**Kick-off: lower limb gait rehabilitation exoskeleton**

An integrator of rehabilitation equipment wants a two-leg walking exoskeleton for patients relearning to walk after a stroke. It will fit each one to a clinic's treadmill, overhead harness and software, so the control link and working parts must be accessible. We expect to build 60 a year. This is a premium product: safety and service life come before cost, but cost still counts.

**Wearer**
- 1.55 to 1.90 m tall, up to 85 kg, hips 340 to 400 mm wide, in their own shoes.
- A therapist sets the machine to each patient by hand. A leg must not change length if the wearer's knees buckle; allow 1.5 times body weight.

**Motion**
- Hips, knees and ankles are powered.
- Hip 90° flexion and 20° extension; knee 0 to 90°; ankle 25° each way.
- At each joint 35 N m lasting and 50 N m peak, over the angles of level walking (hip: 15° extension to 50° flexion). The knee reaches 200°/s.
- It must measure and control the torque on the wearer. It assists walking; it does not lift a limp patient.
- 4 million strides before the drives need overhaul.

**Site**
- Indoors. The treadmill has 650 mm between its side rails: at most 630 mm over the legs, standing straight, set for 400 mm hips.
- The wearer always has the overhead harness on. A therapist walks behind and steadies the machine with both hands; allow 300 N in any direction.

**Power and safety**
- No supply cable. 36 V battery, 120 W on average in level walking, 2 hours on a charge.
- Emergency stop to IEC 60947-5-5, with two independent channels.
- On a stop or loss of power, hips and knees must not fold. Staff must then be able to seat the patient with the machine switched off.

**Mass:** at most 30 kg, all carried to the floor by the machine itself.

Processes and suppliers are open.

# The design

### What the legs have to bear

An 85 kg wearer weighs 834 N. That load goes through the footplates to the floor. If the knees buckle, 1.5 times as much, 1,250 N, can run along thigh and shank. The joints need 35 N m lasting and 50 N m peak; I size the drives for 40 and 60. The therapist's 300 N acts high on the wearer's back and bends everything down to the pelvis.

### Flat legs between the treadmill rails

With the pelvis set for 400 mm hips, the leg frames start 212 mm from the middle. The 630 mm limit leaves 103 mm outside that. A drive stacked on the joint's axis needs a 5 mm floor, a 12 mm bearing, a 23 mm motor, a 14 mm brake, a 14 mm encoder and a 2.5 mm cover. That leaves about 32 mm for a reducer and a torque spring, which is too tight unless the joint becomes a wide drum.

So the motors lie along the links. Each turns a screw whose nut pushes a crank through two links. A hip or knee drive reaches 329 mm from its joint. Two of them end to end won't go into the shortest thigh, 370 mm, so they pass each other side by side, head to tail. The ankle drive sits in the shank and leans back 10° to clear the telescoping bar.

### One drive, six times

The motor is a frameless 50 x 14 kit with 0.54 N m lasting. On a 2 mm lead at 88 % efficiency it pushes 0.54 x 2π / 0.002 x 0.88 = 1.49 kN. The controller caps the peak at 2.35 kN. The crank is 45 mm long.

- **Knee:** the lever never falls below 27 mm, so it gives 40 N m lasting and 60 peak throughout.
- **Ankle:** the lever stays above 36 mm, so the same ratings hold with room to spare.
- **Hip:** the lever is 27 mm or more from 21° of extension to 87° of flexion. At the stops it shrinks to 19 mm, which gives 29 and 45 N m.

At 6,000 rpm the nut runs at 200 mm/s, or 255°/s on a 45 mm lever.

The choice of screw rests on its life. A stride takes about 52 turns. A ball screw whose nut fits inside the springs is rated around 2 kN and would last (2/1.49)³ / 52 million, under 50,000 strides. A planetary roller screw 7 x 2, rated 9.3 kN, lasts (9.3/1.49)³ / 52 = 4.7 million strides under the full lasting force.

### Feeling the torque

A rigid drive with a load cell would measure torque, but would pass every jolt on to the wearer. I put the nut between two preloaded coil springs of 350 N/mm each. Together they yield 3.4 mm at 2.35 kN and meet their stops at 3.5 mm. A scale that resolves 2 µm sees steps of 1.4 N, or 0.06 N m. It reads the slider; the nut's place comes from the motor's encoder, so the screw's lead error comes on top and must be calibrated out. The joint is still stiff: 700 N/mm x (45 mm)² is about 1,420 N m/rad. A softer spring that lasts doesn't fit the housing.

### Holding still without power

Hips and knees get a spring-applied brake of 0.62 N m behind the motor. Through the screw it holds 57 N m with the knee straight and 88 at mid stroke. Take the longest leg with the knee bent 15°: wearer and machine, about 1,070 N, act 63 mm from the knee and ask 67 N m against 76 available. Deeper bends on one leg overpower this brake. The ankles have no brake, so the soles can settle flat.

One contact of the stop turns off a transistor switch and the other drops the relays behind it. Either also kills a line without which each drive board shuts its bridge and sets any brake it has. A held button in the backpack's flank frees the brakes through its own fuse, so the patient can be seated with the machine off.

### Lengths that cannot slip

A quick-release cam lever clamps with 4 kN. By friction alone it holds 2 x 0.2 x 4 = 1.6 kN, only 1.3 times the 1,250 N, and less if it is set slack. So each leg lever also draws an index nut home at 5 mm steps, and won't shut between two steps. In the thigh, six teeth share the load at 208 N each, and two 5 mm dowels pass it on, bent with 625 N x 9.05 mm / 12.3 mm³ = 460 MPa, which hardened steel bears. In the shank, three 3 mm pins see 59 MPa in shear. Half a turn and a push free the slide.

The thigh runs from 370 to 490 mm and the shank from 385 to 470. The pelvis needs no form lock, as no body weight runs along it; cam levers clamp its width and depth.

### Pelvis, back and feet

A beam behind the wearer carries two L-shaped arms, and each leg hangs from a 16 mm bolt that lets it swing 1.5° in and out. An 8 x 76 mm upright carries the backpack, with a handle on each side. The therapist's 300 N at the top of the grips bends the upright at its upper screw holes with 300 x 0.344 = 103 N m, or about 170 MPa on the 600 mm³ left there, a third of 7075's yield of some 500 MPa. Fatigue at the countersinks is to be worked out.

At the foot, two steel bushes 27 mm apart carry the ankle's torque, 2.2 kN each at 60 N m. The four screws only clamp. Cloth wings and cam buckles close over the wearer's own shoe.

### Making sixty a year

Frames, cranks, links and sliders are milled from 7075. Castings would need tools for many different pieces, and their alloys are weaker. The frames are open trays with a 5 mm floor and ribs, reached mainly from one side. Covers are printed in PA12 powder and painted, with walls of 1.6 to 2.5 mm; injection moulds won't pay for 60 of each hand. Cuff brackets and back plate are cut from 5052 sheet and bent, except the flat shank brackets.

Motors, brakes, roller screws, rails, crossed roller bearings, levers, battery and computer are bought.

### Wires across moving joints

The 36 V bus, a CAN pair, the stop line and the brake release run from drive board to drive board. Four outer cables cross the hips and knees in free loops. They unplug at both ends, so a cable can be changed with the covers shut. A 7.5 mm cable would like a bend radius of about 56 mm; these loops bend tighter at the ends of travel, so they count as wearing parts.

### Building and servicing it

Each drive is built complete on its frame: bearing and hub, crank and slider, springs and screw, motor, boards. The two thigh halves slide together, the neck's bar enters the shank clamp, and the foot is bolted on. Liners and thigh levers, wiring, covers, shank levers and cuffs follow. The legs then hang on the pelvis, and backpack and outer cables come last. White covers unscrew from the inner side, with the thigh set to 420 mm and the shank's lever out, and open a drive without dismantling the leg.

### Check against the brief

- **Height: missed at the short end.** The knee axis gets no lower than 132 + 385 - 24 = 493 mm above the insole, which suits wearers from about 1.64 m. The ankle drive already fills some 280 mm of the shank. The tall end is met: 1.90 m asks for a knee at 0.285 x 1,900 = 542 mm plus the shoe's sole, of 578, and a 466 mm thigh, of 490. I'd ask the buyer whether 1.64 m will do; less needs a shorter ankle drive, and more room beside it for the telescoping bar, which then reaches lower.
- **Leg locks at 1,250 N:** met by calculation; I estimate the weaker lock yields at about 4 kN, to be pull-tested.
- **Weight, 85 kg:** to be tested; the soles stand 104 mm inside the legs' plane, so a buckling wearer also bends ankle and shank sideways. On one leg, 1,250 N x 0.104 m = 130 N m puts about 400 MPa on the neck's slotted 20 x 12 mm bar, close to its yield; bar, clamp and joint bearings must be worked out first.
- **Hips:** met, 304 to 444 mm between the pads.
- **Set by hand:** met, with levers, straps and buckles.
- **Ranges:** met. Hip 105° and 30°, knee -2 to 105°, ankle 32° up and 30° down.
- **Torque and speed:** met by force over walking angles, 40 and 60 N m; for the lasting figure, the motor's heat under the closed covers has yet to be worked out. The knee reaches 240°/s. Only the hip's extremes fall short of 35 and 50.
- **Torque control:** provided; to be tested.
- **Life: missed at the full lasting force.** The screw reaches 4.7 million strides, but its 8 x 22 x 7 thrust bearings, rated about 3 kN, last only (3/1.49)³ / 52 = 0.16 million. Walking loads are lower on average; bearings, springs and cables are to be tested. The springs' stress swings by 525 MPa at the lasting force, so their wire and peening must be chosen for it. The drives need thrust bearings of 8.9 kN, as (8.9/1.49)³ / 52 = 4.1 million, in a bigger motor block; whether the longer drives still fit the shortest thigh and the shank must be checked.
- **Width:** met, 570 mm at 400 mm hips. A leg at its longest, swung out by 4°, would move its ankle 74 mm further and could touch a rail. The hip stops end that swing at 1.5°, or 28 mm, as 40 are free on each side. That leaves 12 mm with the wearer in the middle, part of which the stops' rubber takes up, so sideways sway is still a risk. It is to be tested on the treadmill, as is whether 1.5° lets the wearer shift weight from foot to foot.
- **Therapist's 300 N:** upright met for single pulls; handles, back plate and pelvis to be tested.
- **Battery:** met by calculation. A 7 Ah pack would give 252 Wh / 120 W = 2.1 hours on paper, but only about 1.8 usable. So the pack has 10 Ah and is 54 mm thick instead of 38: 1.8 x 10 / 7 = 2.6 hours, which leaves some for ageing cells and the heavier parts.
- **Stop:** two channels with a switch to the standard; to be tested.
- **No folding: missed in deep bends.** On one leg at its longest, the knee brake holds up to about 17° of bend; beyond that the overhead harness must hold the wearer. The hip brakes hold about 79 N m upright; how far the trunk may lean on them isn't shown yet and must be calculated. The knees need a stronger brake, sized for the deepest bend in which a leg bears weight; screw, bearings and the room in the shortest thigh must be checked with it.
- **Seating with power off: missed when the pack is dead or missing.** With a charged pack in the bay the held button frees the brakes; how fast the freed joints sink is to be tested in the harness. A small reserve battery must feed the release button if the pack is dead or missing, and the machine must not start while that battery is low. It must give the brakes their 24 V; its size, its charging and its circuit on the power board are to be worked out.
- **Mass:** 24.6 kg estimated. A tally of the pieces comes nearer 28, so the first one must be weighed; both are under 30, before the heavier brakes and bearings and the reserve battery. These may add 2 kg at most, or weight must come off elsewhere. The legs carry it to the footplates.
- **Own shoes, integrator's access:** the cloth wings give way to a shoe, and the computer has CAN and radio; fit and link to be tested.
- **Cost:** not costed; the bought drive parts must be quoted before release.

Two hazards remain. Behind the knee, the gap between hood and thigh cover closes to about 3 mm at full flexion. Hands must stay away there when the wearer sits down. The knee must stop at 90° instead of 105°; its slot and strip brush are laid out for 105° and must be worked out anew with that stop. Even at 90° the gap is only some 15 mm at the hood's rear corner, and less toward the joint, where a finger needs 25 mm. The hood must be cut back for that, and so must the shank covers, whose edge comes as near when the shank is at its shortest; how the hood then hangs on the neck is to be worked out. At the hip, the gap between hanger and thigh cover closes to about 10 mm at full flexion; an earlier stop doesn't open it near the joint, where the cover is round, so the hanger must be some 16 mm longer to keep 25 mm there. How pelvis and pads then sit is to be worked out.

The changes still to be worked out are not in the model that follows: I hold its release for knee brakes, hip gaps, thrust bearings, reserve battery, knee stops with their brushes, hood and shank covers, and for the buyer's answer on height.

design.py (build123d, millimetres) builds the pieces and their assembly, and ends with product, the parts list, where each made piece names the folder of its shop programs. Its other words: bodies: what moves as one, the first standing still; joins: how the copies of a body hold; joints: a tree, each at 0 in the pose drawn; flexible: thin and springy; stops: copies that meet at the end of a range; loops: pins that close a linkage; couples: gears, screws, belts and cables; springs: their two ends; order: each copy with the way it comes from, and how far; show: about six seconds of the product at work; bends: pressed aside as the other moves; carries: the load of its use; yearly: how many are made in a year; spec: the ratings, loads, sizes and flows of such a product; drives: what moves each axis; balances: it walks, flies, swims or balances; harnesses: wires and cables with their ends, holds and runs, cut to length. Part 1 of 5:

FILE: design.py
"""Two-leg gait rehabilitation exoskeleton with six series elastic roller screw drives."""

import math
from bisect import bisect
from functools import cache
from itertools import accumulate

from build123d import *


# Pieces are drawn for the right side: x forward, y up, z outward. Left pieces are mirrored in x.
# A drive has its origin on the joint's axis, y along the link and z = 0 under its frame.

# ---------------------------------------------------------------- skeleton
THIGH, SHANK, ANKLE_HEIGHT = 420, 395, 132
LEG_OUT = 196  # from the middle of the wearer to the underside of the leg frames
HANGER = 105  # from the hip axis up to the passive hip axis
THIGH_RANGE, SHANK_RANGE = (370, 490), (385, 470)
WIDTH_TRAVEL, DEPTH_TRAVEL, ABDUCTION = (-32, 38), (-3, 22), 1.5
RIGHT_THIGH, RIGHT_SHANK, LEFT_THIGH = 32, -7, -13  # the stride, degrees forward of plumb


def sin(degrees):
    return math.sin(math.radians(degrees))


def cos(degrees):
    return math.cos(math.radians(degrees))


def polar(radius, degrees):
    return (radius * cos(degrees), radius * sin(degrees))


def turned(point, degrees):
    return (point[0] * cos(degrees) - point[1] * sin(degrees), point[0] * sin(degrees) + point[1] * cos(degrees), *point[2:])


def grid(xs, ys):
    return [(x, y) for x in xs for y in ys]


def about(middle, half):
    return (middle - half, middle + half)


HIP_HEIGHT = ANKLE_HEIGHT + THIGH * cos(RIGHT_THIGH) + SHANK * cos(RIGHT_SHANK)
LEFT_SHANK = -math.degrees(math.acos((HIP_HEIGHT - ANKLE_HEIGHT - THIGH * cos(LEFT_THIGH)) / SHANK))

# ---------------------------------------------------------------- drives
CRANK, CRANK_T, CRANK_EYE = 45, 12, 19
SCREW_X, AXIS_Z = 32, 36  # the roller screw's axis
LEAD = 2
ANKLE_LEAN = 10  # the ankle drive leans back to clear the shank's sliding bar
SWING = {"hip": (-105, 30), "knee": (-105, 2), "ankle": (-30 - ANKLE_LEAN, 32 - ANKLE_LEAN)}  # of the crank piece on its frame
CRANK_ANGLE = {"hip": 30, "knee": 48, "ankle": 9}
STRIKER_ANGLE, STRIKER_END = 169, -20  # the ankle crank's tail, whose pin runs between the stops
LINK = {"hip": 112, "knee": 112, "ankle": 92}
LINK_T, LINK_EYE, LINK_W, LINK_BOW, LINK_PIN = 5, 16, 11, 5, 8
NOSE = 13  # half the height of crank pin and slider nose, between the two links
FLOOR, HEAD_T, HEAD_R, HEAD_RING, FRAME_W = 5, 6.5, 52, 76, 51
WALL_W, WALL_H, WALL_FROM, SLIDE_FROM = 9, 20, 57, 76
RIB_X, RIB_H = 42.6, 14.5
WALL_MID, RIB_MID = WALL_W / 2, (RIB_X + FRAME_W) / 2
TONGUE, TONGUE_H, ROD_Z = 2.5, 10, 10
BLOCK_Y = {"hip": 255, "knee": 255, "ankle": 222}  # the motor block's near face
BLOCK_L, BLOCK_W, RETAINER_T, BLOCK_KEY, KEY_SLOT = 42, 31, 3, 12, 2  # a key on the frame lines the block up with the rail
BLOCK_HOLES, RETAINER_HOLES = grid((-11, 11), (6, 29)), [polar(16, 45 + 90 * k) for k in range(4)]
ROD_Y = BLOCK_Y["knee"] - 7  # the thigh lever's stud, from the knee
TAIL_Y, TAIL_T, TAIL_HALF, TAIL_TOP, TAIL_HOLES = 53.5, 6, 6.7, 56, (-3.7, 3.7)
TAIL_FACE = TAIL_Y - TAIL_T / 2
TAIL_DOWELS, TAIL_FLANGE, DOWEL, DOWEL_L, DOWEL_PROUD = (-9.6, 9.6), 12.5, 3, 6, 2  # dowels set the bracket on the frame and the angle sensor on the bracket
DOWEL_SEAT, DOWEL_WAY, DOWEL_HOLE = DOWEL - 0.02, DOWEL + 0.04, DOWEL + 0.1
BEARING_D, BEARING_OD, BEARING_T, BEARING_PITCH = 20, 70, 12, 41.5  # bolted crossed roller bearing 20 x 70 x 12
OUTER_HOLES = [polar(28.5, 60 * k) for k in range(6)]
INNER_HOLES = [polar(14, 60 * k) for k in range(6)]
HUB_D, HUB_POST, HUB_BORE, HUB_TOP = 35, 16, (11.5, 27), 53.2  # the magnet's face lies 1 under the angle sensor
HUB_PILOT_R, HUB_POST_R, MAGNET_SEAT = BEARING_D / 2 - 0.01, HUB_POST / 2 - 0.015, (6.1, 3)
HUB_Z, CRANK_Z = FLOOR + BEARING_T, AXIS_Z - CRANK_T / 2
RAIL_W, RAIL_H, RAIL_PITCH = 9, 6.5, 20  # miniature profile rail 9
RAIL, RAIL_FROM = {"hip": 167, "knee": 167, "ankle": 132}, 73.5
# Size 9 carriages, long under the slider and standard under the nut: length, pitch of the holes, middle beyond the plate.
CARRIAGES, CARRIAGE_H = {"slider": (39.9, 16, 12.5), "nut": (28.9, 10, 15.5)}, 10
CARRIAGE_HOLES = {rider: grid((-7.5, 7.5), about(0, pitch / 2)) for rider, (_, pitch, _) in CARRIAGES.items()}
FOOT_Z, FOOT_T, FOOT_L, FOOT_W = FLOOR + CARRIAGE_H - AXIS_Z, 3.5, 25, 24
CAGE_W, CAGE_H, PLATE_T = 36, 40, 7
SCALE_GAP, CUP_OPENING = 0.5, 13  # the nut carrier runs clear behind the magnetic scale, and its cup is open at the flanks
# The springs give 350 N/mm each and meet their stops at 2.45 kN; their stress swings by 310 MPa at 40 N m each way at mid-stroke, and by 525 at the lasting force.
SPRING_WIRE, SPRING_OD, SPRING_COILS, SPRING_L, SPRING_FREE, SPIGOT_D = 6.5, 34, 2.5, 35, 38.6, 20
CUP_D, SLIDER_CUP, CARRIER_CUP, PLATE_CUP = SPRING_OD + 0.4, 3.5, 2.5, 6  # the springs' ends stand in cups of these depths
SCREW_D, SCREW_COLLAR = 7, (11, 3)  # planetary roller screw 7 x 2
NUT_D, NUT_BODY, NUT_FLANGE, NUT_FLANGE_T, NUT_FLATS = 19, 36, 35, 5, 22  # its flanged nut, with wipers
NUT_HOLES = [polar(13.5, a) for a in (30, 150, 210, 330)]
SEAT_T, SEAT_RELIEF, SEAT_NECK, SEAT_BORE, SCREW_WAY = 3, 3, 18, 15, 12
SLIDER_FACE = 16  # this and the next five are measured from the slider's link pins
NEAR_SEAT = SLIDER_FACE - SLIDER_CUP
CARRIER_FACE = NEAR_SEAT + SPRING_L + PLATE_T - CARRIER_CUP
SEAT_FACE = CARRIER_FACE + NUT_FLANGE_T + SEAT_T
FAR_SEAT = SEAT_FACE + SPRING_L
CAGE_END = FAR_SEAT + 4.5
DEFLECTION = CARRIER_FACE - NUT_BODY - NEAR_SEAT  # until the nut meets the floor of the slider's cup
TIE_L, TIE_HOLES = 80, [(-13.8, 15.4), (13.8, -15.4)]
BOARD_Y = {kind: y - 57.5 for kind, y in BLOCK_Y.items()}
BOARD_Z, BOARD_L, BOARD_H, BOARD_X, BOARD_T = 42.5, 95, 38, 2.8, 1.6
BOARD_HOLES, CARRIER_HOLES, CARRIER_X, CARRIER_BACK = (-24, 24), (-53.5, 53.5), 5.5, 0.3
READER_AT = -34.5  # the scale's head, along the drive board
PLUG_Y, LEG_PLUG_X, PLUG_HALF, PLUG_PINS, PLUG_PEGS, PEG_D = 12.5, 38.75, 3.75, 12.9, 3.22, 1.7  # Nano-Fit 2 x 4 sockets; pins and pegs from the board's edge
MOTOR_PLUG_Y, MOTOR_PLUG_HALF = 13.75, 2.5  # the motor's socket is a Nano-Fit 2 x 3, which takes no bus plug
SCALE_T, SCALE_ENDS = 1.5, (SLIDER_FACE - PLATE_T, CAGE_END)  # it runs along the middle of the drive board, between the tall sockets
# Frameless motor of size 50 x 14 (as TQ ILM 50x14), its rotor on the roller screw's end; places are measured from the motor block's near face
STATOR_D, STATOR_BORE, WINDING_D, STACK, WINDING = 50, 37, 47, (20, 34), (16.8, 39.6)
ROTOR_D, ROTOR_BORE, ROTOR, ROTOR_HUB, ROTOR_BOSS, ROTOR_SCREW = 36, 30, (19, 35), (20, 42), 16, 39
CAN_D, SHIELD_T, SHIELD_SPIGOT, SHAFT_WAY = 53, 4, 1.5, 18  # the screws of brake and encoder end 1 inside the shield, 1.9 from the winding
SHIELD_HOLES, SHIELD_FACE = grid((-14.5, 14.5), (-24.5,)), BLOCK_L + SHIELD_T
SHAFT_D, SHAFT_FLAT = 6, 2.5
KEY_W, KEY_L, KEY_AT, KEY_FLOOR, KEYWAY = 2, 12, 28, 1.8, 4  # parallel key DIN 6885 A 2 x 2 x 12; its seats in shaft and hub, from the axis
MOTOR_OUTLET, MOTOR_LEADS, OUTLET_R = {1: 138, -1: 202}, 35.5, 29.2  # the leads leave toward their plug, which lies low on the left leg
# Spring-applied brake 48 x 14 (as Miki Pulley BXR-035-10LE) at hips and knees; the ankles stay free, so that the soles lie flat
BRAKE_D, BRAKE_L, BRAKE_CIRCLE = 48, {"hip": 14, "knee": 14, "ankle": 0}, 42
BRAKE_HOLES = [polar(BRAKE_CIRCLE / 2, a) for a in (30, 150, 270)]
BRAKE_OUTLET, ENCODER_OUTLET, SIGNAL_R, ENCODER_BASE = 120, 6, 27.6, 1.5
THRUST_OD, THRUST_T, TAIL_BEARING_OD = 22, 7, 13
THRUST_PROUD = 0.4  # the outer rings stand out of the block, by 0.16 at their narrowest, so the retainer clamps them
TAIL_SEAT = TAIL_BEARING_OD - 0.015  # N7 seat of a 686 bearing
STOP_D, STOP_PIN, STOP_PIN_L, BUFFER_L = 12, 8, 24, 12
STOP_SEAT = STOP_PIN - 0.02  # press fit of an ISO 8734 m6 dowel pin
CRANK_PIN_R, PIN_COLLAR, PIN_THREAD = STOP_D / 2 + 0.02, 14, 10  # pressed into the crank's eye up to its collar
ENCODER_BOARD_W, JOINT_BOARD_END, MOUNT_H = 20, 66, 3

# ---------------------------------------------------------------- shank slide
BAR_X, BAR_END = (29, 49), -234
BAR_MID = sum(BAR_X) / 2
CLAMP_X, CLAMP_Y, CLAMP_TOP = (18, 54), (238, 292), 51.5  # from the ankle
CLAMP_HOLES = grid((24, 38), (246, 283))
KEEPER_Y, SHANK_STUD = 245, (283, 46)  # the keeper's broad head holds the bar down where the foot's offset would lift it

# ---------------------------------------------------------------- length locks
# Each cam lever draws an index nut home before it clamps, and won't shut between two steps. Opened and pressed in, it frees the slide.
INDEX_PITCH, INDEX_DEEP, INDEX_LIFT = 5, 2, 2.5
THIGH_NUT, THIGH_TEETH = (30, 9.6, 4.5), [INDEX_PITCH * (k + 0.5) for k in range(-3, 3)]
TOOTH, TOOTH_LEAD, NOTCH = (2.8, 2, 1.2), 0.3, (3, 3.7, 1.3)  # width, height and corner radius of the nut's teeth, and of the notches along the hip frame's slot
NUT_DOWELS, NUT_DOWEL, NUT_DOWEL_END = about(0, 2 * INDEX_PITCH), (5, 22), 6.5  # the nut slides on two dowels, which pass its load to the knee frame
NUT_DOWEL_SEAT = NUT_DOWEL[0] - 0.02
SHANK_NUT, SHANK_PINS, INDEX_PIN_L = (16, 18, 5), [INDEX_PITCH * k for k in (-1, 0, 1)], 18  # the pins pass the clamp's rear jaw into the edge of the neck's bar
INDEX_HOLE, PIN_DROP, INDEX_STOP_Z = DOWEL + 0.2, SHANK_STUD[1] - AXIS_Z, 30.5

# ---------------------------------------------------------------- leg covers
# Rows: place along the link, half width, height of the face, edge radius, crown radius.
RIM_Z, SLOT_Z = 19, (29, 43)
THIGH_UPPER = [(0, 64, 73, 16, 2000), (45, 64, 73, 16, 2000), (125, 64, 70.3, 22, 300), (340, 64, 70.3, 22, 300)]
THIGH_PANEL = [(0, 63.2, 70.3, 20, 300), (340, 63.2, 70.3, 20, 300)]
PANEL_EDGE, CREASE = [(70, 211), (35, 226, 60), (-18, 260, 20), (-42, 256, 14)], (2.4, 0.9, 60)  # the groove round the raised panel: width, depth, upper end
THIGH_LOWER = [(0, 59.5, 68, 17, 300), (36, 61, 67.3, 19, 297), (250, 61, 67.3, 19, 297)]
THIGH_UPPER_DARK = [(0, 64, -4, 11, 0), (165, 64, -4, 11, 0)]
THIGH_LOWER_DARK = [(0, 59.5, -4, 11, 0), (36, 61, -4, 11, 0), (167, 61, -4, 11, 0), (181, 67, -11, 16, 0), (330, 67, -11, 16, 0)]
SHANK_WHITE = [(0, 59.5, 70, 16, 2000), (38, 59.5, 70, 16, 2000), (120, 61, 69, 22, 300), (345, 61, 69, 22, 300)]
SHANK_DARK = [(0, 59.5, -4, 11, 0), (38, 59.5, -4, 11, 0), (120, 61, -4, 11, 0), (345, 61, -4, 11, 0)]
COVER_WALL, THIN_WALL, DARK_WALL = 2.5, 1.8, 2.2
HOOD_INSET, HOOD_WALL, HOOD_FLOOR, HOOD_LAP = 3, 1.6, -5.1, 5  # the hood's sleeve stays inside the shank covers at their longest
BRUSH_T, BRUSH_H, BRUSH_BACK = 1, 23.5, (2, 4)  # the bristles are rooted 7 from the arm, so that they bend on that radius
BRUSH_PARTING = {"hip": (-16.2, 16.2), "knee": (-18.6, 34), "ankle": (-19.9, 19.9)}
BOSS_D, BOSS_H, PILOT = 8.2, 9, 2.2
BOSS_FOOT, HEAD_WAY, HEAD_NOTCH = 5, 5.9, 4.5  # a notch opens each cover screw's way to the side up to its boss, where 1.1 of wall stands beside it
COVER_BOSSES = {"hip": [(59.7, 28), (-59.7, 68), (59.7, 105), (-59.7, 105)], "knee": [(56.7, 45), (-56.7, 50.5), (56.7, 164)], "ankle": [(55.2, 34), (-55.2, 34), (-56.7, 122), (-56.7, 178), (56.7, 140), (56.7, 226)]}
COVER_HOLES = [(-44, 0), (WALL_MID, 125), (RIB_MID, 125)]  # dark cover to frame
HIP_LIGHT, ANKLE_LIGHT, LIGHT_BAND, LENS_T = 51, 46, 13, 2  # from the middle to a tip
KNEE_CAP_D, KNEE_CAP_Z = 104, 73
KNEE_NOTCH, KNEE_FACET = [(-70, 47), (-56, 43, 6), (-38, 24)], ((-55.5, 80, 58.2), 7)  # the facet above the notch: where it runs out on the rear edge, and its slope
HIP_SOCKET, SHANK_SOCKET, SOCKET_Z, TAB_OUT, SOCKET_NECK, SOCKET_FLATS = 55, 198, 31, 3.3, 12, 10.5
BOX_WIRE = [(114, 8.5), (128, 8.5)]
NEST = 40  # long covers lie at this angle across the printer's room

# ---------------------------------------------------------------- cuffs
CUFF_W, CUFF_DEEP, CUFF_R, CUFF_H, CLOTH, SHELL_T = 140, 134, 54, 90, 2, 4
CUFF_Z, BRACKET_T, BRACKET_POST, SHELL_H, SHELL_CORNER = -8, 4, 8, 78, 6
THIGH_CUFF, SHANK_CUFF = 121, 228  # above the knee and the ankle
CUFF_HOLES, CUFF_SPACER = grid((-10.5, 10.5), (-32, 32)), 10  # the shell is clamped on spacers, through the band
BRACKET_HOLES = {"knee": grid((WALL_MID, RIB_MID), (101, 141)), "ankle": [(WALL_MID, 183), (WALL_MID, 204), (RIB_MID, 176), (RIB_MID, 209)]}
BAND_W, BAND_DEEP, BAND_R, BAND_Z, BAND_Y, BAND_HOLES = 165, 140, 55, -14, 53, [(-40, 20), (40, 20)]
STAY_W, STAY_HOLES, STAY_FOOT = 44, [(-15, -25.5), (0, -37), (15, -25.5)], grid((-15, 15), (34,))  # a stay inside the thigh band holds it over its whole height
BOX_X, BOX_Y, BOX_Z, BOX_SOCKET = (-109, -74), (-13, 39), (-98, 18), (-91, -14)
BOX_HOLES, BOX_SEAM = grid((-7, 7), (-90, -38)), (-80, 1, 0.8)  # the seam round the box: place, width, depth

# ---------------------------------------------------------------- feet: x forward, y to the left, z up from the floor
FOOT_OUT = 128  # from the middle of the wearer to the middle of a sole
SOLE = [(-75, 0), (-66, 31), (-42, 52), (0, 57), (60, 59), (130, 61), (180, 56), (213, 33), (225, 0)]
SOLE_RIM = [(-80, 31), (-52, 29), (-25, 38), (5, 48), (45, 39), (85, 28), (104, 31), (170, 28), (230, 27)]
SOLE_WALL, TREAD_T, TONGUE_Z, FOOTPLATE_Z, FOOTPLATE_T, YOKE_T, INSOLE_T = 3, 2, 5, 12, 4, CLOTH, 6
YOKE_Z = FOOTPLATE_Z + FOOTPLATE_T
ANKLE_HOLES, ANKLE_SEAT = grid((-12, 12), (-70, -83)), (10, 3)  # the crank's seats take the screws' heads outside, and the shear bushes inside
SHEAR_HOLES, SHEAR_BUSH = ANKLE_HOLES[::3], (5.5, ANKLE_SEAT[0] - 0.01, 5.8)  # two bushes carry the ankle's torque, 2.2 kN each at its peak
SHEAR_SEAT = ANKLE_SEAT[0] - 0.03  # they are pressed into the foot bracket
TONGUE_HOLES = grid((-13, 13), (-12, 12))
BRACKET_FACE = FOOT_OUT - LEG_OUT - CRANK_Z  # against the ankle crank
# The yokes are cloth wings, which give way to a shoe: half the width outside, length of the root, and the wing's edge (x, z).
YOKES = {"heel": (48, (-35, 41), [(41, 42, 6), (50, 52, 3), (34, 82, 3), (-2, 64, 14), (-30, 72, 3), (-37, 54, 3), (-26, 36, 8), (-35, 26, 3)]),
         "toe": (53.5, (64, 170), [(170, 26, 3), (160, 40, 3), (122, 47, 5), (64, 30, 3)])}
YOKE_BAR, YOKE_PITCH = (72, 10, 4), 62  # a bar clamps each wing's root, 2 below the insole's face
YOKE_BARS = {name: grid((end - 7 - YOKE_PITCH / 2,), about(0, out - 9)) for name, (out, (_, end), _) in YOKES.items()}
YOKE_HOLES = {name: [(x, y) for middle, y in bars for x in about(middle, YOKE_PITCH / 2)] for name, bars in YOKE_BARS.items()}
SOLE_HOLES = YOKE_HOLES["heel"] + YOKE_HOLES["toe"]
SOLE_SENSORS, SENSOR_D = (-52, 130), 24  # under heel and ball; the shoe stands on a hard rubber button over each
SOLE_RECESS = ((-39, 19), (-24, 21), 12)  # the oval dent in the outer flank
SOLE_WIRE, BRACKET_WIRE = (-40, 17.5), (0, -93.5)  # where the sensors' lead passes the tray (x, z) and the bracket (x, y)

# ---------------------------------------------------------------- pelvis: y up from the passive hip axis, z out from the middle
BEAM_X, BEAM_H, BEAM_HALF = (-155, -123), 62, 110
ARM_H, ARM_T, ARM_Z, ARM_FROM, ARM_END, ARM_R = 44, 20, 192, 38, -46, 30
ARM_X = BEAM_X[1] - ARM_T
ARM_BORE_D, ARM_BORE_L, ARM_BORES = 12, 140, grid((ARM_X + ARM_T / 2,), about(0, 13.5))  # they lighten the arm and leave its section closed for the hip's torque
WIDTH_STUD, DEPTH_STUD, STUD_WAY = 92, -94, 5.5
CLAMP_NUT = (24, 9.6, 5)
SLIDE_LINER = (19, 100, 0.5)  # above and below each pelvic arm
HIP_OUT = LEG_OUT + AXIS_Z
HIP_BLOCK_X, HIP_BLOCK_Z, HIP_BLOCK_H, HIP_BLOCK_EDGE = (-110, -27.1), (193, 247), 60, 1.5
HANGER_X, HANGER_T, HANGER_SEAT, HANGER_BEVEL, HIP_PIN, HIP_STOP_Y, HIP_STOP_DEEP = (-24, 26), 30, 13, 6, 16, 20, 28
HIP_STOP_PIN, HIP_BUFFER = (10, 50), (9.8, 14, 30)  # the machine's weight on one leg presses them with 5 MPa
HIP_STOP_SEAT, HIP_STOP_SCREWS = HIP_STOP_PIN[0] - 0.02, grid((-41,), about(0, HIP_STOP_Y))
UPRIGHT_W, UPRIGHT_T = 76, 8
UPRIGHT_FOOT = grid((-6, 16), (-24, 24))
HOLDER_TILT, HOLDER_AT, HOLDER = 19, (-185.13, -25.79), (60, 140, 200)
HOLDER_SCREWS, HOLDER_SEAT, BATTERY_WIRE_X = grid((-135,), (-60, 60)), 3 - BEAM_H / 2, -135
BATTERY, BATTERY_TOP = (54, 117, 170), -11.5
BATTERY_GRIP, BATTERY_KEY = -56, (40, 6, 5)  # grips on both flanks; the key's place, width and height
CLIP_Y, CLIP_Z, CLIP_SEAT, CLIP_GAP, CLIP_PEG = -103, 94.5, 1.4, 1.6, 10
CLIP_WASHER = (4.2, 8, 2)  # squeezed by a fifth, it keeps the clip where it is turned

# ---------------------------------------------------------------- backpack, in the pelvis' coordinates
# Rows: height, half width, depth behind the rim.
PACK = [(33, 88, 66), (39, 112, 98), (55, 133, 122), (90, 147, 134), (145, 151, 138), (210, 151, 136), (285, 146, 127), (349, 139, 112), (390, 129, 95), (413, 113, 74), (424, 92, 52), (428, 62, 34)]
PACK_RIM, PACK_FULL, PACK_WALL, PANEL_T = -130, 4.3, 2.5, 16
HATCH_X, HATCH_TOP, HATCH_SLOT = -211, 148, (-236, 34, 7)  # the air inlet under the hatch: place, half length, width
PACK_FLOOR, PANEL_SEAM = 49, 240  # seams that let shell and panel fit the printer
PLATE_X, PLATE_SHEET, PLATE_Y, PLATE_HALF, PLATE_WINDOWS = -205, 4, (96, 384), 64, [((230, 322), 42, 10), ((106, 146), 16, 10)]
SPINE_Z, SPINE_W, SPINE_DEEP, SPINE_SCREWS, SPINE_BOLTS = 24, 10, (18, 10), (170, 335, 372), (106, 140)  # two ribs behind the back plate
UPRIGHT_HEAD = grid(SPINE_BOLTS, about(0, SPINE_Z))
WING_AT, WING_L, WING_ANGLE = 84, 40, 48  # the back plate's wings carry the handles
HANDLE_FEET, HANDLE_ON, HANDLE_T, HANDLE_EDGE, SCOOP = (178, 364), 24, 20, 8, (190, 388)
SHELL_BOSSES, HATCH_BOSSES = grid((182, 372), (-55, 55)), grid((106,), (-58, 58))
PANEL_SCREWS = [*grid((120, *about(PANEL_SEAM, 10)), (-141, 141)), *grid((385,), (-122, 122))]
STOP_Y, LAMP_Y, VENT_Y, GRILLE_Y, BUTTON_Y, SIDE_X = 208, 349, 310, 184, 128, -161
FAN_Z, SPEAKER_Z, BUTTON_Z = 130, 144, 149
PACK_SOCKET = (-166, 35, 107)
POWER_BOARD, POWER_Y, POWER_HOLES, STANDOFF = (146, 80), 282, grid((-50, 50), (-35, 35)), 8
COMPUTER, COMPUTER_Y, COMPUTER_HOLES, TALL_STANDOFF = (100, 56), 146, grid((-45, 45), (-23, 23)), 15
IMU_AT, COMPUTER_SOCKETS = (200, -26), {-32: 2, -12: 9, 32: 4}  # place and pins
RESISTORS, RESISTOR_HOLES, RESISTOR_LUG = grid((353.5,), (-45, 45)), [(-10.7, 19.85), (10.7, -19.85)], 2.5  # two 50 W housings
RESISTOR_POSTS = [(y + u, z + v) for y, z in RESISTORS for u, v in RESISTOR_HOLES]
THERMOSTAT_Y, THERMOSTAT_PITCH, THERMOSTAT_LUG, THERMOSTAT_H = 371, 24, 0.8, 11  # a half-inch disc thermostat between them
THERMOSTAT_POSTS = grid((THERMOSTAT_Y,), about(0, THERMOSTAT_PITCH / 2))
STRAP_T = 3
STRAP_X = PACK_RIM + PANEL_T + STRAP_T / 2
CHEST, CHEST_LEAN, ADJUSTER_AT, ADJUSTER_Z, WEBBING = (22, 195), -7, 42, 150, 38


def on_chest(down, out=0):
    x, y = turned((out, -down), CHEST_LEAN)
    return (CHEST[0] + x, CHEST[1] + y)


# Centre lines, and rows of: length along the strap, its inner edge, its outer edge. The underarm strap starts at its free tail, above the adjuster.
SHOULDER = [(STRAP_X, 372), (STRAP_X, 488, 50), (35, 448, 75), (*CHEST, 300), on_chest(ADJUSTER_AT + 15)]
SHOULDER_EDGES = [(0, 0.5, 56), (50, 0.5, 66), (95, 4, 100), (150, 52, 130), (230, 100, 178), (320, 114, 190), (430, 118, 184), (520, 126, 174), (600, 130, 168)]
UNDERARM = [on_chest(-60, STRAP_T + 2), (*on_chest(137, STRAP_T + 2), 35), (STRAP_X, 70, 14), (STRAP_X, 118)]
UNDERARM_EDGES = [(0, *about(ADJUSTER_Z, WEBBING / 2)), (200, *about(ADJUSTER_Z, WEBBING / 2)), (260, 112, 152), (315, 84, 124), (400, 84, 124)]
ANCHORS, ANCHOR_PITCH = [(386, 29), (104, 104)], 20
LEVER_STUDS = {"Width lever": 32, "Shank lever": 49, "Depth lever": 52, "Thigh lever": 83}

HEADS = {"ISO4762": {3: (5.5, 3), 4: (7, 4), 5: (8.5, 5), 6: (10, 6)}, "ISO7380": {3: (5.7, 1.65), 4: (7.6, 2.2), 5: (9.5, 2.75), 6: (10.5, 3.3)}}
CLEARANCE = {3: 3.4, 4: 4.5, 5: 5.5, 6: 6.6}
SINK = 2.24  # ISO 10642 head across, in diameters
CUT, KEEP = Mode.SUBTRACT, Mode.INTERSECT


# ---------------------------------------------------------------- sketches and features
def rounding(before, corner, after):
    """Start, middle and end of the arc that rounds a corner (x, y, radius)."""
    a, p, b = (Vector(*q[:2]) for q in (before, corner, after))
    if len(corner) < 3 or not corner[2]:
        return [p]
    u, v = (a - p).normalized(), (b - p).normalized()
    half = u.get_angle(v) / 2
    run = corner[2] * cos(half) / sin(half)
    return [p + u * run, p + (u + v).normalized() * (corner[2] / sin(half) - corner[2]), p + v * run]


def outline(*corners):
    """A face through corners (x, y) or (x, y, radius)."""
    arcs = [rounding(corners[k - 1], c, corners[(k + 1) % len(corners)]) for k, c in enumerate(corners)]
    edges = []
    for arc, following in zip(arcs, arcs[1:] + arcs[:1]):
        if len(arc) == 3:
            edges.append(Edge.make_three_point_arc(*arc))
        if (following[0] - arc[-1]).length > 1e-6:
            edges.append(Edge.make_line(arc[-1], following[0]))
    return Face(Wire(edges))


def rect(xs, ys, radius=0):
    return outline((xs[0], ys[0], radius), (xs[1], ys[0], radius), (xs[1], ys[1], radius), (xs[0], ys[1], radius))


def centred(width, height, radius=0, at=(0, 0)):
    return rect(about(at[0], width / 2), about(at[1], height / 2), radius)


def disc(diameter, at=(0, 0)):
    return Face(Wire.make_circle(diameter / 2, Plane((*at, 0))))


def slot(a, b, width):
    along = (Vector(*b) - Vector(*a)).normalized() * (width / 2)
    across = Vector(-along.Y, along.X)
    corners = [Vector(*a) - along - across, Vector(*b) + along - across, Vector(*b) + along + across, Vector(*a) - along + across]
    return outline(*[(p.X, p.Y, width / 2) for p in corners])


def sector(start, end, radius=90):
    return outline((0, 0), *[polar(radius, start + (end - start) * k / 6) for k in range(7)])


def trefoil(tip, inset=0):
    """A triangle with round tips and bulging sides, one tip toward +y."""
    small, centre, back = 0.3 * tip, 0.7 * tip, 1.6 * tip
    large = math.dist(polar(centre, 90), polar(back, -30)) + small
    edges = []
    for angle in (90, 210, 330):
        here, there = Vector(*polar(centre, angle)), Vector(*polar(centre, angle + 120))
        last, far = Vector(*polar(back, angle + 120)), Vector(*polar(back, angle - 120))
        a, b, c = (p + (p - q).normalized() * (small - inset) for p, q in ((here, last), (here, far), (there, far)))
        edges += [Edge.make_three_point_arc(a, polar(tip - inset, angle), b), Edge.make_three_point_arc(b, polar(large - back - inset, angle + 60), c)]
    return Face(Wire(edges))


def band(path, thickness):
    """The section of a strip that follows a centre line of corners (x, y, radius)."""
    points = [Vector(*p[:2]) for p in path]
    ways = [(b - a).normalized() for a, b in zip(points, points[1:])]
    sides = []
    for side in (thickness / 2, -thickness / 2):
        row = []
        for corner, p, u, v in zip(path, points, ways[:1] + ways, ways + ways[-1:]):
            q = p + Vector(-u.Y - v.Y, u.X + v.X) * (side / (1 + u.dot(v)))
            row.append((q.X, q.Y, corner[2] - math.copysign(1, u.cross(v).Z) * side if len(corner) > 2 else 0))
        sides.append(row)
    return outline(*sides[0], *sides[1][::-1])


def plane_at(axis, value):
    """Sketches across z take (x, y), across y (x, z), across x (y, z)."""
    return {"z": Plane.XY.offset(value), "y": Plane.XZ.offset(-value), "x": Plane.YZ.offset(value)}[axis]


WAY = {"x": Vector(1, 0, 0), "y": Vector(0, 1, 0), "z": Vector(0, 0, 1)}


def prism(sketch, start, end, axis="z"):
    return Solid.extrude(plane_at(axis, start) * sketch, WAY[axis] * (end - start))


def pad(sketches, start, end, axis="z", mode=Mode.ADD):
    """Extrudes one sketch, or several, from start to end along an axis."""
    faces = [plane_at(axis, start) * s for s in (sketches if isinstance(sketches, list) else [sketches])]
    extrude(faces, amount=end - start, dir=WAY[axis], mode=mode)


def pocket(sketches, start, end, axis="z"):
    pad(sketches, start, end, axis, CUT)


def bosses(points, diameter, start, end, axis="z"):
    pad([disc(diameter, p) for p in points], start, end, axis)


def holes(points, diameter, start, end, axis="z"):
    pocket([disc(diameter, p) for p in points], start, end, axis)


def cones(points, mouth, throat, face, inward, axis="z"):
    """90 degree countersinks or lead-ins on a face; inward is the way into the piece, 1 or -1."""
    add([Solid.make_cone(mouth / 2, throat / 2, (mouth - throat) / 2, Plane(plane_at(axis, face).from_local_coords(p), z_dir=WAY[axis] * inward)) for p in points], mode=CUT)


def sunk_holes(points, size, face, end, axis="z"):
    holes(points, CLEARANCE[size], face, end, axis)
    cones(points, SINK * size, CLEARANCE[size], face, math.copysign(1, end - face), axis)


def spin(*profile, mode=Mode.ADD):
    """Revolves corners (radius, z) about z."""
    revolve(Plane.XZ * outline(*profile), Axis.Z, mode=mode)


def left_hand(part, plane=Plane.YZ):
    with BuildPart() as other:
        add(part)
        mirror(about=plane, mode=Mode.REPLACE)
    return other.part


def nested(part, hand=1):
    """A long cover as it lies in the printer."""
    with BuildPart() as lying:
        add((part if hand > 0 else left_hand(part)).rotate(Axis.Z, hand * NEST))
    return lying.part


def eased(rows, at):
    """A row between the given ones, on curves through them that never overshoot."""
    rates = [[(v - u) / (b[0] - a[0]) for u, v in zip(a, b)] for a, b in zip(rows, rows[1:])]
    slopes = [rates[0], *([2 * p * q / (p + q) if p * q > 0 else 0 for p, q in zip(a, b)] for a, b in zip(rates, rates[1:])), rates[-1]]
    k = min(max(bisect([r[0] for r in rows], at) - 1, 0), len(rows) - 2)
    h = rows[k + 1][0] - rows[k][0]
    t = (at - rows[k][0]) / h
    return [(1 + 2 * t) * (1 - t) ** 2 * a + t * (1 - t) ** 2 * h * p + t * t * (3 - 2 * t) * b + t * t * (t - 1) * h * q for a, b, p, q in zip(rows[k], rows[k + 1], slopes[k], slopes[k + 1])][1:]


ORIGIN = [(0, 0)]


# ---------------------------------------------------------------- link frames
def slider_place(kind, swing):
    """The crank pin, and how far along the link the slider's pins stand."""
    x, y = polar(CRANK, CRANK_ANGLE[kind] + swing)
    return (x, y), y + math.sqrt(LINK[kind] ** 2 - (SCREW_X - x) ** 2)


def stop_angles(kind):
    """The lower link's eye meets the buffers; at the ankle the striker does."""
    angle, across = (STRIKER_ANGLE, STOP_D) if kind == "ankle" else (CRANK_ANGLE[kind], LINK_EYE)
    beyond = 2 * math.degrees(math.asin((across + STOP_D) / 4 / CRANK))
    return (angle + SWING[kind][0] - beyond) % 360, angle + SWING[kind][1] + beyond


def stop_places(kind):
    return [polar(CRANK, a) for a in stop_angles(kind)]


def rail_holes(kind):
    return [RAIL_PITCH * (k + 0.5) for k in range(RAIL[kind] // RAIL_PITCH)]


def index_places(lengths, teeth):
    """Where the teeth or pins of an index nut stand, at every step of a link's length."""
    return sorted({length + y for length in range(lengths[0], lengths[1] + 1, INDEX_PITCH) for y in teeth})


def notch_places():
    """Along the lower edge of the hip frame's slot"""
    return [(y - ROD_Y, FLOOR + NOTCH[1] / 2) for y in index_places(THIGH_RANGE, THIGH_TEETH)]


def rim_relief(start, end):
    """Takes a frame's head down to a ring round the bearing, where it carries no stop."""
    face = (sector(start, end) - disc(HEAD_RING)).face()
    return face.fillet_2d(6.5, face.vertices().sort_by_distance((0, 0, 0))[:2])


@cache
def link_frame(kind):
    block, end = BLOCK_Y[kind], BLOCK_Y[kind] + BLOCK_L
    far = [(FRAME_W, end, 3), (0, end)]
    if kind == "ankle":  # a wing carries the shank clamp
        wing = [(CLAMP_X[1] - 4, CLAMP_Y[0] - 4, 4), (CLAMP_X[1] - 9, CLAMP_Y[1] - 2, 6), (CLAMP_X[0] - 2, CLAMP_Y[1] - 2, 4)]
        far = [(FRAME_W, block + 1, 6), *[turned(p, -ANKLE_LEAN) for p in wing], (FRAME_W - 8, end, 8), (0, end)]
    seat = [(FRAME_W - 5, block), (FRAME_W + 5, block - 10), (120, block - 10)] if kind == "ankle" else [(120, block)]
    cross_rib = [(17.5, block - 14, 2), (17.5, block + 1), (WALL_W, block + 1)] if kind == "hip" else [(WALL_W, block - 14, 4)]  # the thigh lever's nut runs along the hip frame's wall
    far_stop = max(stop_angles(kind))
    with BuildPart() as frame:
        pad(outline((FRAME_W, -HEAD_R, FRAME_W), *far, (0, 60, 6), (-14, 60, 6), (-HEAD_R, 28, 50), (-HEAD_R, -HEAD_R, FRAME_W)), 0, RIB_H)
        pocket([sector(170, far_stop - 14), sector(far_stop + 14, 370)], HEAD_T, RIB_H)
        pocket([rim_relief(a, b) for a, b in ((189, far_stop - 17), (far_stop + 17, 358)) if b - a > 30], 0, RIB_H)
        pocket(outline((WALL_W, block, 3.2 * (kind != "hip")), *seat, (120, 320), (WALL_W, 320)), FLOOR, RIB_H)
        pocket(outline((WALL_W, WALL_FROM, 3.2), (24, WALL_FROM, 2), (24, 30, 3.2), (RIB_X, 30, 3.2), (RIB_X, block - 14, 4), *cross_rib), FLOOR, RIB_H)
        pad(rect((0, WALL_W), (WALL_FROM, end)), RIB_H, WALL_H)
        pad(rect((SCREW_X - RAIL_W / 2 - 3, SCREW_X - RAIL_W / 2), (RAIL_FROM + 2.5, block - 23.5)), FLOOR, HEAD_T)  # the rail's shoulder
        pad(rect(about(SCREW_X, BLOCK_KEY / 2 - 0.05), (block + 7, end - 2), 3), FLOOR, HEAD_T)  # the motor block's key
        holes(ORIGIN, BEARING_OD, FLOOR, RIB_H)
        holes(ORIGIN, 48, 0, FLOOR)
        holes([polar(44.5, 135)], 13, FLOOR / 2, RIB_H)  # lightening
        holes(OUTER_HOLES + [(SCREW_X, RAIL_FROM + y) for y in rail_holes(kind)], 3, 0, FLOOR)
        holes(COVER_HOLES[:1], 3, 0, HEAD_T)
        holes(COVER_HOLES[1:], 3, 0, 6)
        holes(stop_places(kind), STOP_SEAT, RIB_H + BUFFER_L - STOP_PIN_L - 0.5, RIB_H)  # blind: the pins stop where the reamer did
        holes(grid(TAIL_DOWELS, (TAIL_Y,)), DOWEL_SEAT, RIB_H + DOWEL_PROUD - DOWEL_L - 0.5, RIB_H)
        sunk_holes([(x, TAIL_Y) for x in TAIL_HOLES], 3, 0, RIB_H)
        sunk_holes([(SCREW_X + x, block + y) for x, y in BLOCK_HOLES], 4, 0, FLOOR)
        holes([(CARRIER_X, BOARD_Y[kind] + y) for y in CARRIER_HOLES], 3, WALL_H - 7.5, WALL_H)
        if kind == "hip":
            pocket(rect((RIB_X, 60), (53, SLIDE_FROM)), FLOOR, RIB_H)  # the feed from the socket crosses here
            holes(BAND_HOLES, 4, 0, 10.5)
            pocket(slot((SLIDE_FROM - 1, ROD_Z), (end + 10, ROD_Z), TONGUE_H), 0, TONGUE, "x")
            pocket(slot((THIGH_RANGE[0] - ROD_Y + NUT_DOWELS[0] + 0.25, ROD_Z), (THIGH_RANGE[1] - ROD_Y + NUT_DOWELS[1] - 0.25, ROD_Z), STUD_WAY), 0, WALL_W, "x")
            pocket([centred(*NOTCH, place) for place in notch_places()], 0, WALL_W, "x")
            holes(COVER_HOLES[1:2], 3, 0, ROD_Z)  # this one runs out in a notch
        else:
            pocket(slot((17, SLIDE_FROM + 10), (17, block - 28), 13), FLOOR / 2, FLOOR)  # lightening
            bosses(BRACKET_HOLES[kind], BRACKET_POST, CUFF_Z + BRACKET_T, 0)  # the cuff bracket is clamped on these, through the liner
            holes(BRACKET_HOLES[kind], 4, CUFF_Z + BRACKET_T, 6.5)
        if kind == "knee":
            pad(rect((SLIDE_FROM, THIGH_RANGE[0] - SLIDE_FROM), about(ROD_Z, TONGUE_H / 2 - 0.04)), 0.3 - TONGUE, 0, "x")
            holes([(ROD_Y, ROD_Z)], STUD_WAY, -TONGUE, FRAME_W, "x")
            holes([(ROD_Y + y, ROD_Z) for y in NUT_DOWELS], NUT_DOWEL_SEAT, -TONGUE, NUT_DOWEL_END + 0.5, "x")
        if kind == "ankle":
            sunk_holes([turned(p, -ANKLE_LEAN) for p in CLAMP_HOLES], 4, 0, FLOOR)
    return frame.part


def make_right_hip_frame():
    return link_frame("hip")


def make_left_hip_frame():
    return left_hand(link_frame("hip"))


def make_right_knee_frame():
    return link_frame("knee")


def make_left_knee_frame():
    return left_hand(link_frame("knee"))


def make_right_ankle_frame():
    return link_frame("ankle")


def make_left_ankle_frame():
    return left_hand(link_frame("ankle"))


# ---------------------------------------------------------------- cranks: each is turned over for the left leg
def lever_corners(angle):
    """A lever out to an eye on the crank circle, as corners of an outline that runs anticlockwise."""
    tip = CRANK + CRANK_EYE / 2
    return [turned(p, angle) for p in ((tip, -8.7, 9.4), (tip, 8.7, 9.4))]


def crank_holes(*angles):
    half = CRANK_T / 2
    eyes = [polar(CRANK, a) for a in angles]
    for points, diameter in ((ORIGIN, HUB_POST), (eyes, STOP_D)):
        holes(points, diameter, -half, half)
        for side in (1, -1):
            cones(points, diameter + 0.8, diameter, side * half, -side)
    holes(INNER_HOLES, CLEARANCE[3], -half, half)


def make_hip_hanger():
    angle, half = CRANK_ANGLE["hip"], HIP_BLOCK_H / 2
    back, front = -HANGER_X[0], -HANGER_X[1]  # drawn head down, as the hip drive sees it
    past = -SWING["hip"][0] - 90  # the underside slopes, so that it lies parallel to the cover at full flexion and the gap stays 10 to 11
    with BuildPart() as hanger:
        pad(outline((16, -HANGER), (16, -20, 8), turned((22, -13, 8), angle), *lever_corners(angle), (6, 22, 8), (-21, 22, 20), (-21, -12, 20), (-16, -24, 8), (-16, -HANGER)), -CRANK_T / 2, CRANK_T / 2)
        pad(outline((back, half - HANGER), (HANGER_BEVEL, half - HANGER), (front, half - HANGER + (front - HANGER_BEVEL) * sin(past) / cos(past), 5), (front, -half - HANGER, 20), (back, -half - HANGER)), -HANGER_T / 2, HANGER_T / 2)
        fillet([e for e in hanger.edges().filter_by(Axis.Z) if abs(abs(e.center().X) - 16) < 0.01 and abs(e.center().Y - half + HANGER) < 8], 4.5)
        crank_holes(angle)
        holes([(-HANGER, 0)], HIP_PIN + 2, front, back, "x")
        holes([(-HANGER, 0)], 25, front, -HANGER_SEAT, "x")
        cones([(-HANGER, 0)], HIP_PIN + 3, HIP_PIN + 2, back, -1, "x")
        holes([(0, -68)], 8, -CRANK_T / 2, CRANK_T / 2)
        play = HIP_STOP_Y * sin(ABDUCTION) - 0.3
        pocket([slot((y, -play), (y, play), HIP_BUFFER[1] + 0.6) for y in about(-HANGER, HIP_STOP_Y)], back - HIP_STOP_DEEP, back, "x")
    return hanger.part


HOOD_HOLES = [(8, -68.5), (26, -66)]


def make_knee_neck():
    angle = CRANK_ANGLE["knee"]
    with BuildPart() as neck:
        pad(outline((BAR_X[1], BAR_END, 4), (BAR_X[1], -58, 10), (20, -36, 12), (21, 4, 12), *lever_corners(angle), (2, 21, 8), (-20, 21, 19), (-18, -74, 8), (BAR_X[0], -76, 10), (BAR_X[0], BAR_END, 4)), -CRANK_T / 2, CRANK_T / 2)
        crank_holes(angle)
        pocket(slot((BAR_MID, KEEPER_Y - SHANK_RANGE[0] - 0.2), (BAR_MID, KEEPER_Y - SHANK_RANGE[1] + 0.2), 6.4), -CRANK_T / 2, CRANK_T / 2)
        holes([(SHANK_STUD[0] - y, 0) for y in index_places(SHANK_RANGE, SHANK_PINS)], INDEX_HOLE, BAR_X[0], BAR_X[0] + INDEX_DEEP + 0.5, "x")
        holes(HOOD_HOLES, 4, -CRANK_T / 2, CRANK_T / 2)
        holes([(1, -33), (6, -52)], 15, -CRANK_T / 2, CRANK_T / 2)  # lightening
    return neck.part


def make_ankle_crank():
    angle = CRANK_ANGLE["ankle"]
    with BuildPart() as crank:
        side = [(21, -118, 3), (21, -102, 4), (25, -98, 3), (25, -59, 3), (19, -53, 4)]
        pad(outline(*side, (19, -12, 8), *lever_corners(angle), (16, 16, 8), (0, 24, 18), (-16, 17, 8), *lever_corners(STRIKER_ANGLE), (-19, -10, 8), *[(-x, y, r) for x, y, r in side[::-1]]), -CRANK_T / 2, CRANK_T / 2)
        crank_holes(angle, STRIKER_ANGLE)
        holes(ANKLE_HOLES, CLEARANCE[5], -CRANK_T / 2, CRANK_T / 2)
        for side in (1, -1):
            holes(ANKLE_HOLES, ANKLE_SEAT[0], side * CRANK_T / 2, side * (CRANK_T / 2 - ANKLE_SEAT[1]))
        holes(grid((-21.5, 21.5), (-64, -76.5, -89)), 2.5, -CRANK_T / 2, CRANK_T / 2)
    return crank.part

def make_joint_hub():
    pilot, post, top = HUB_PILOT_R, HUB_POST_R, HUB_TOP - HUB_Z
    with BuildPart() as hub:
        spin((0, -5), (pilot - 0.5, -5), (pilot, -4.5), (pilot, 0), (HUB_D / 2, 0), (HUB_D / 2, CRANK_Z - HUB_Z), (post, CRANK_Z - HUB_Z), (post, top - 0.8), (post - 0.8, top), (0, top))
        holes(ORIGIN, MAGNET_SEAT[0], top - MAGNET_SEAT[1], top)
        holes(ORIGIN, HUB_BORE[0], -5, HUB_BORE[1])  # lightening
        holes(INNER_HOLES, CLEARANCE[3], 0, CRANK_Z - HUB_Z)
    return hub.part


def collar_pin(end, top):
    """The outside of a pin, from its lead-in to the top of its collar."""
    return [(CRANK_PIN_R - 0.3, end), (CRANK_PIN_R, end + 0.8), (CRANK_PIN_R, CRANK_T / 2), (PIN_COLLAR / 2, CRANK_T / 2), (PIN_COLLAR / 2, top)]


CRANK_PIN, STRIKER_PIN = ([(r, -z) for r, z in collar_pin(*ends)] for ends in ((-NOSE, NOSE), (STRIKER_END, CRANK_T / 2 + 2)))  # drawn tip up, as they are turned


def make_crank_pin():
    core = NOSE - PIN_THREAD
    with BuildPart() as pin:
        spin((3, NOSE), *CRANK_PIN, (3, -NOSE), (3, -core), (2.5, -core), (2.5, core), (3, core))
    return pin.part


def make_striker_pin():
    with BuildPart() as pin:
        spin((0, STRIKER_PIN[0][1]), *STRIKER_PIN, (0, STRIKER_PIN[-1][1]))
    return pin.part


def coupler_link(length):
    """Bowed, to pass the hub when the joint is fully bent."""
    eye, half, belly = LINK_EYE / 2, LINK_W / 2, CRANK - 1
    with BuildPart() as link:
        pad(outline((eye, -eye, eye), (eye, 10, 20), (LINK_BOW + half, belly, 80), (half + 1, length - 16, 20), (eye, length - 7, 10), (eye, length + eye, eye), (-eye, length + eye, eye), (-eye, length - 5, 10),
                    (1 - half, length - 16, 20), (LINK_BOW - half, belly, 80), (2 - half, 9.1, 12), (-eye, 2.6, eye), (-eye, -eye, eye)), -LINK_T / 2, LINK_T / 2)
        holes([(0, 0), (0, length)], LINK_PIN + 2, -LINK_T / 2, LINK_T / 2)
        for side in (1, -1):
            cones([(0, 0), (0, length)], LINK_PIN + 2.6, LINK_PIN + 2, side * LINK_T / 2, -side)
    return link.part


def make_long_link():
    return coupler_link(LINK["hip"])


def make_short_link():
    return coupler_link(LINK["ankle"])


# ---------------------------------------------------------------- spring cage: drawn about the screw's axis, which is y
def foot_holes(face, rider):
    return [(x, face + CARRIAGES[rider][2] + y) for x, y in CARRIAGE_HOLES[rider]]


def carriage_plate(face, rider, width=CAGE_W):
    """An upright plate that ends at y = face, with a foot beyond it for a carriage."""
    w, top = width / 2, CAGE_H / 2
    pad(outline((-w, FOOT_Z, 3), (w, FOOT_Z, 3), (w, top, 5), (-w, top, 5)), face - PLATE_T, face, "y")
    pad(rect(about(0, FOOT_W / 2), (FOOT_Z, FOOT_Z + FOOT_T)), face, face + FOOT_L, "y")
    sunk_holes(foot_holes(face, rider), 3, FOOT_Z + FOOT_T, FOOT_Z)


def make_output_slider():
    with BuildPart() as slider:
        carriage_plate(SLIDER_FACE, "slider")
        pad(centred(22, 2 * NOSE, 2), -LINK_EYE / 2, SLIDER_FACE - PLATE_T, "y")
        holes(ORIGIN, CUP_D, NEAR_SEAT, SLIDER_FACE, "y")
        holes(ORIGIN, SCREW_WAY, -LINK_EYE / 2, NEAR_SEAT, "y")
        holes(TIE_HOLES, 4, SLIDER_FACE - PLATE_T, SLIDER_FACE, "y")
        holes(ORIGIN, 6, -NOSE, NOSE)
    return slider.part


def make_nut_carrier():
    with BuildPart() as carrier:
        carriage_plate(0, "nut", CAGE_W - 2 * SCALE_GAP)
        holes(ORIGIN, CUP_D, -PLATE_T, CARRIER_CUP - PLATE_T, "y")
        pocket(centred(CAGE_W, CUP_OPENING), -PLATE_T, CARRIER_CUP - PLATE_T, "y")
        holes(ORIGIN, NUT_D + 0.1, -PLATE_T, 0, "y")
        holes(NUT_HOLES, 3, -PLATE_T, 0, "y")
        holes(TIE_HOLES, CLEARANCE[5] - 0.2, -PLATE_T, 0, "y")
    return carrier.part


def make_spring_plate():
    back, head = CAGE_END - FAR_SEAT, TIE_BOLT[4] + 0.4
    with BuildPart() as plate:
        pad(centred(CAGE_W, CAGE_H, 4), -PLATE_CUP, back, "y")
        holes(ORIGIN, CUP_D, -PLATE_CUP, 0, "y")
        holes(ORIGIN, SCREW_WAY, 0, back, "y")
        holes(TIE_HOLES, 5.2, -PLATE_CUP, back, "y")
        pocket([slot((x, z), (2 * x, 2 * z), head) for x, z in TIE_HOLES], SLIDER_FACE + TIE_L - FAR_SEAT, back, "y")
    return plate.part


def make_spring_seat():
    top = SEAT_T + SPRING_L - DEFLECTION
    with BuildPart() as seat:
        spin((SEAT_BORE / 2, 0), (NUT_FLANGE / 2, 0), (NUT_FLANGE / 2, SEAT_T), (SEAT_NECK / 2, SEAT_T), (SEAT_NECK / 2, SEAT_T + SEAT_RELIEF), (SPIGOT_D / 2, SEAT_T + SEAT_RELIEF),
             (SPIGOT_D / 2, top - 0.8), (SPIGOT_D / 2 - 0.8, top), (SEAT_BORE / 2, top))
        pad(centred(2 * NUT_FLANGE, NUT_FLATS + 1), 0, top, mode=KEEP)
        sunk_holes(NUT_HOLES, 3, SEAT_T, 0)
    return seat.part


def tube(bore, outside, length):
    with BuildPart() as ring:
        bosses(ORIGIN, outside, 0, length)
        holes(ORIGIN, bore, 0, length)
    return ring.part


def make_series_spring():
    return tube(SPRING_OD - 2 * SPRING_WIRE, SPRING_OD, SPRING_L)


def can_sketch():
    """Round the stator, and from there straight down to the foot."""
    foot = (BLOCK_W / 2, FLOOR - AXIS_Z)
    x, z = polar(CAN_D / 2, math.degrees(math.atan2(foot[1], foot[0]) + math.acos(CAN_D / 2 / math.hypot(*foot))))
    return Face(Wire([Edge.make_three_point_arc((x, z), (0, CAN_D / 2), (-x, z)), *Wire.make_polygon([(-x, z), (-foot[0], foot[1]), foot, (x, z)], close=False).edges()]))


def make_motor_block():
    half, sole = BLOCK_W / 2, FLOOR - AXIS_Z
    with BuildPart() as block:
        pad(outline((-half, sole), (half, sole), (half, half, 3), (-half, half, 3)), THRUST_PROUD, 2 * THRUST_T, "y")
        pad(can_sketch(), 2 * THRUST_T, BLOCK_L, "y")
        pocket(rect(about(0, BLOCK_KEY / 2), (sole, sole + KEY_SLOT)), 0, BLOCK_L, "y")
        holes(ORIGIN, SHAFT_WAY, 0, BLOCK_L, "y")
        holes(ORIGIN, THRUST_OD, 0, 2 * THRUST_T, "y")
        holes(ORIGIN, WINDING_D + 1, 2 * THRUST_T + 2, BLOCK_L, "y")
        holes(ORIGIN, STATOR_D, STACK[0], BLOCK_L, "y")
        cones(ORIGIN, THRUST_OD + 1, THRUST_OD, THRUST_PROUD, 1, "y")
        pocket([slot(polar(20, a), polar(32, a), 7) for a in (MOTOR_OUTLET[1], 180 - MOTOR_OUTLET[-1])], MOTOR_LEADS - 0.5, BLOCK_L, "y")  # for the leads, and the key of the rotor's set screw
        holes(RETAINER_HOLES, 3, 0, 8.5, "y")
        holes(SHIELD_HOLES, 3, BLOCK_L - 8, BLOCK_L, "y")
        holes(BLOCK_HOLES, 4, sole, sole + 7.1)
    return block.part


def make_end_shield():
    with BuildPart() as shield:
        pad(can_sketch() & rect((-CAN_D, CAN_D), (HEAD_T + 0.5 - AXIS_Z, CAN_D)), 0, SHIELD_T, "y")
        bosses(ORIGIN, STATOR_D - 0.08, -SHIELD_SPIGOT, 0, "y")
        holes(ORIGIN, SHAFT_WAY, -SHIELD_SPIGOT, SHIELD_T, "y")
        holes(SHIELD_HOLES, CLEARANCE[3], 0, SHIELD_T, "y")
        holes([polar(BRAKE_CIRCLE / 2, 30 + 60 * k) for k in range(6)], 3, -SHIELD_SPIGOT, SHIELD_T, "y")  # three serve the right leg and three the left
    return shield.part


ROTOR_SEAT, ROTOR_COLLAR, ROTOR_HUB_BORE = ROTOR_BORE / 2 - 0.02, (ROTOR_BORE / 2 + 1, 1), SHAFT_D + 0.02


def make_rotor_hub():
    (low, high), boss, (collar, thickness) = ROTOR_HUB, ROTOR_BOSS / 2, ROTOR_COLLAR
    with BuildPart() as hub:
        spin((0, low), (ROTOR_SEAT - 0.5, low), (ROTOR_SEAT, low + 0.5), (ROTOR_SEAT, ROTOR[1]), (collar, ROTOR[1]), (collar, ROTOR[1] + thickness), (boss, ROTOR[1] + thickness), (boss, high - 0.3), (boss - 0.3, high), (0, high))
        holes(ORIGIN, ROTOR_HUB_BORE, low, high)
        pocket(rect((0, KEYWAY), about(0, KEY_W / 2)), low, high)
        holes([(0, ROTOR_SCREW)], 3, 0, boss, "x")
        holes([polar(11, 30 + 60 * k) for k in range(6)], 5.5, low, ROTOR[1] + thickness)  # lightening
        mirror(about=Plane.XY, mode=Mode.REPLACE)  # seat up, as it is turned
    return hub.part


def make_bearing_retainer():
    with BuildPart() as retainer:
        pad(centred(BLOCK_W + 2, BLOCK_W + 2, 3), 0, RETAINER_T)
        holes(ORIGIN, 18.5, 0, RETAINER_T)
        sunk_holes(RETAINER_HOLES, 3, 0, RETAINER_T)
    return retainer.part


def make_tail_bracket():
    half, w, wide, foot, head = TAIL_T / 2, TAIL_HALF, TAIL_FLANGE, RIB_H + 6, TAIL_TOP - 4.5
    with BuildPart() as bracket:
        pad(outline((-wide, RIB_H), (wide, RIB_H), (wide, AXIS_Z - 10, 4.5), (SCREW_X + 10, AXIS_Z - 10, 10), (SCREW_X + 10, AXIS_Z + 10, 10), (wide, AXIS_Z + 10, 4.5), (wide, TAIL_TOP),
                    (-wide, TAIL_TOP), (-wide, head, 2), (-w, head - 9, 6), (-w, foot, 4.5), (-wide, foot, 2)), -half, half, "y")
        holes([(SCREW_X, AXIS_Z)], TAIL_SEAT, -half, half, "y")
        for side in (1, -1):
            cones([(SCREW_X, AXIS_Z)], TAIL_BEARING_OD + 0.8, TAIL_SEAT, side * half, -side, "y")
        holes(grid(TAIL_HOLES, (0,)), 3, RIB_H, RIB_H + 7.5)
        holes(grid(TAIL_HOLES, (0,)), 3, TAIL_TOP - 7, TAIL_TOP)
        holes(grid(TAIL_DOWELS, (0,)), DOWEL_WAY, RIB_H, RIB_H + DOWEL_PROUD + 1.5)
        holes(grid(TAIL_DOWELS, (0,)), DOWEL_SEAT, TAIL_TOP + DOWEL_PROUD - DOWEL_L - 0.5, TAIL_TOP)
    return bracket.part
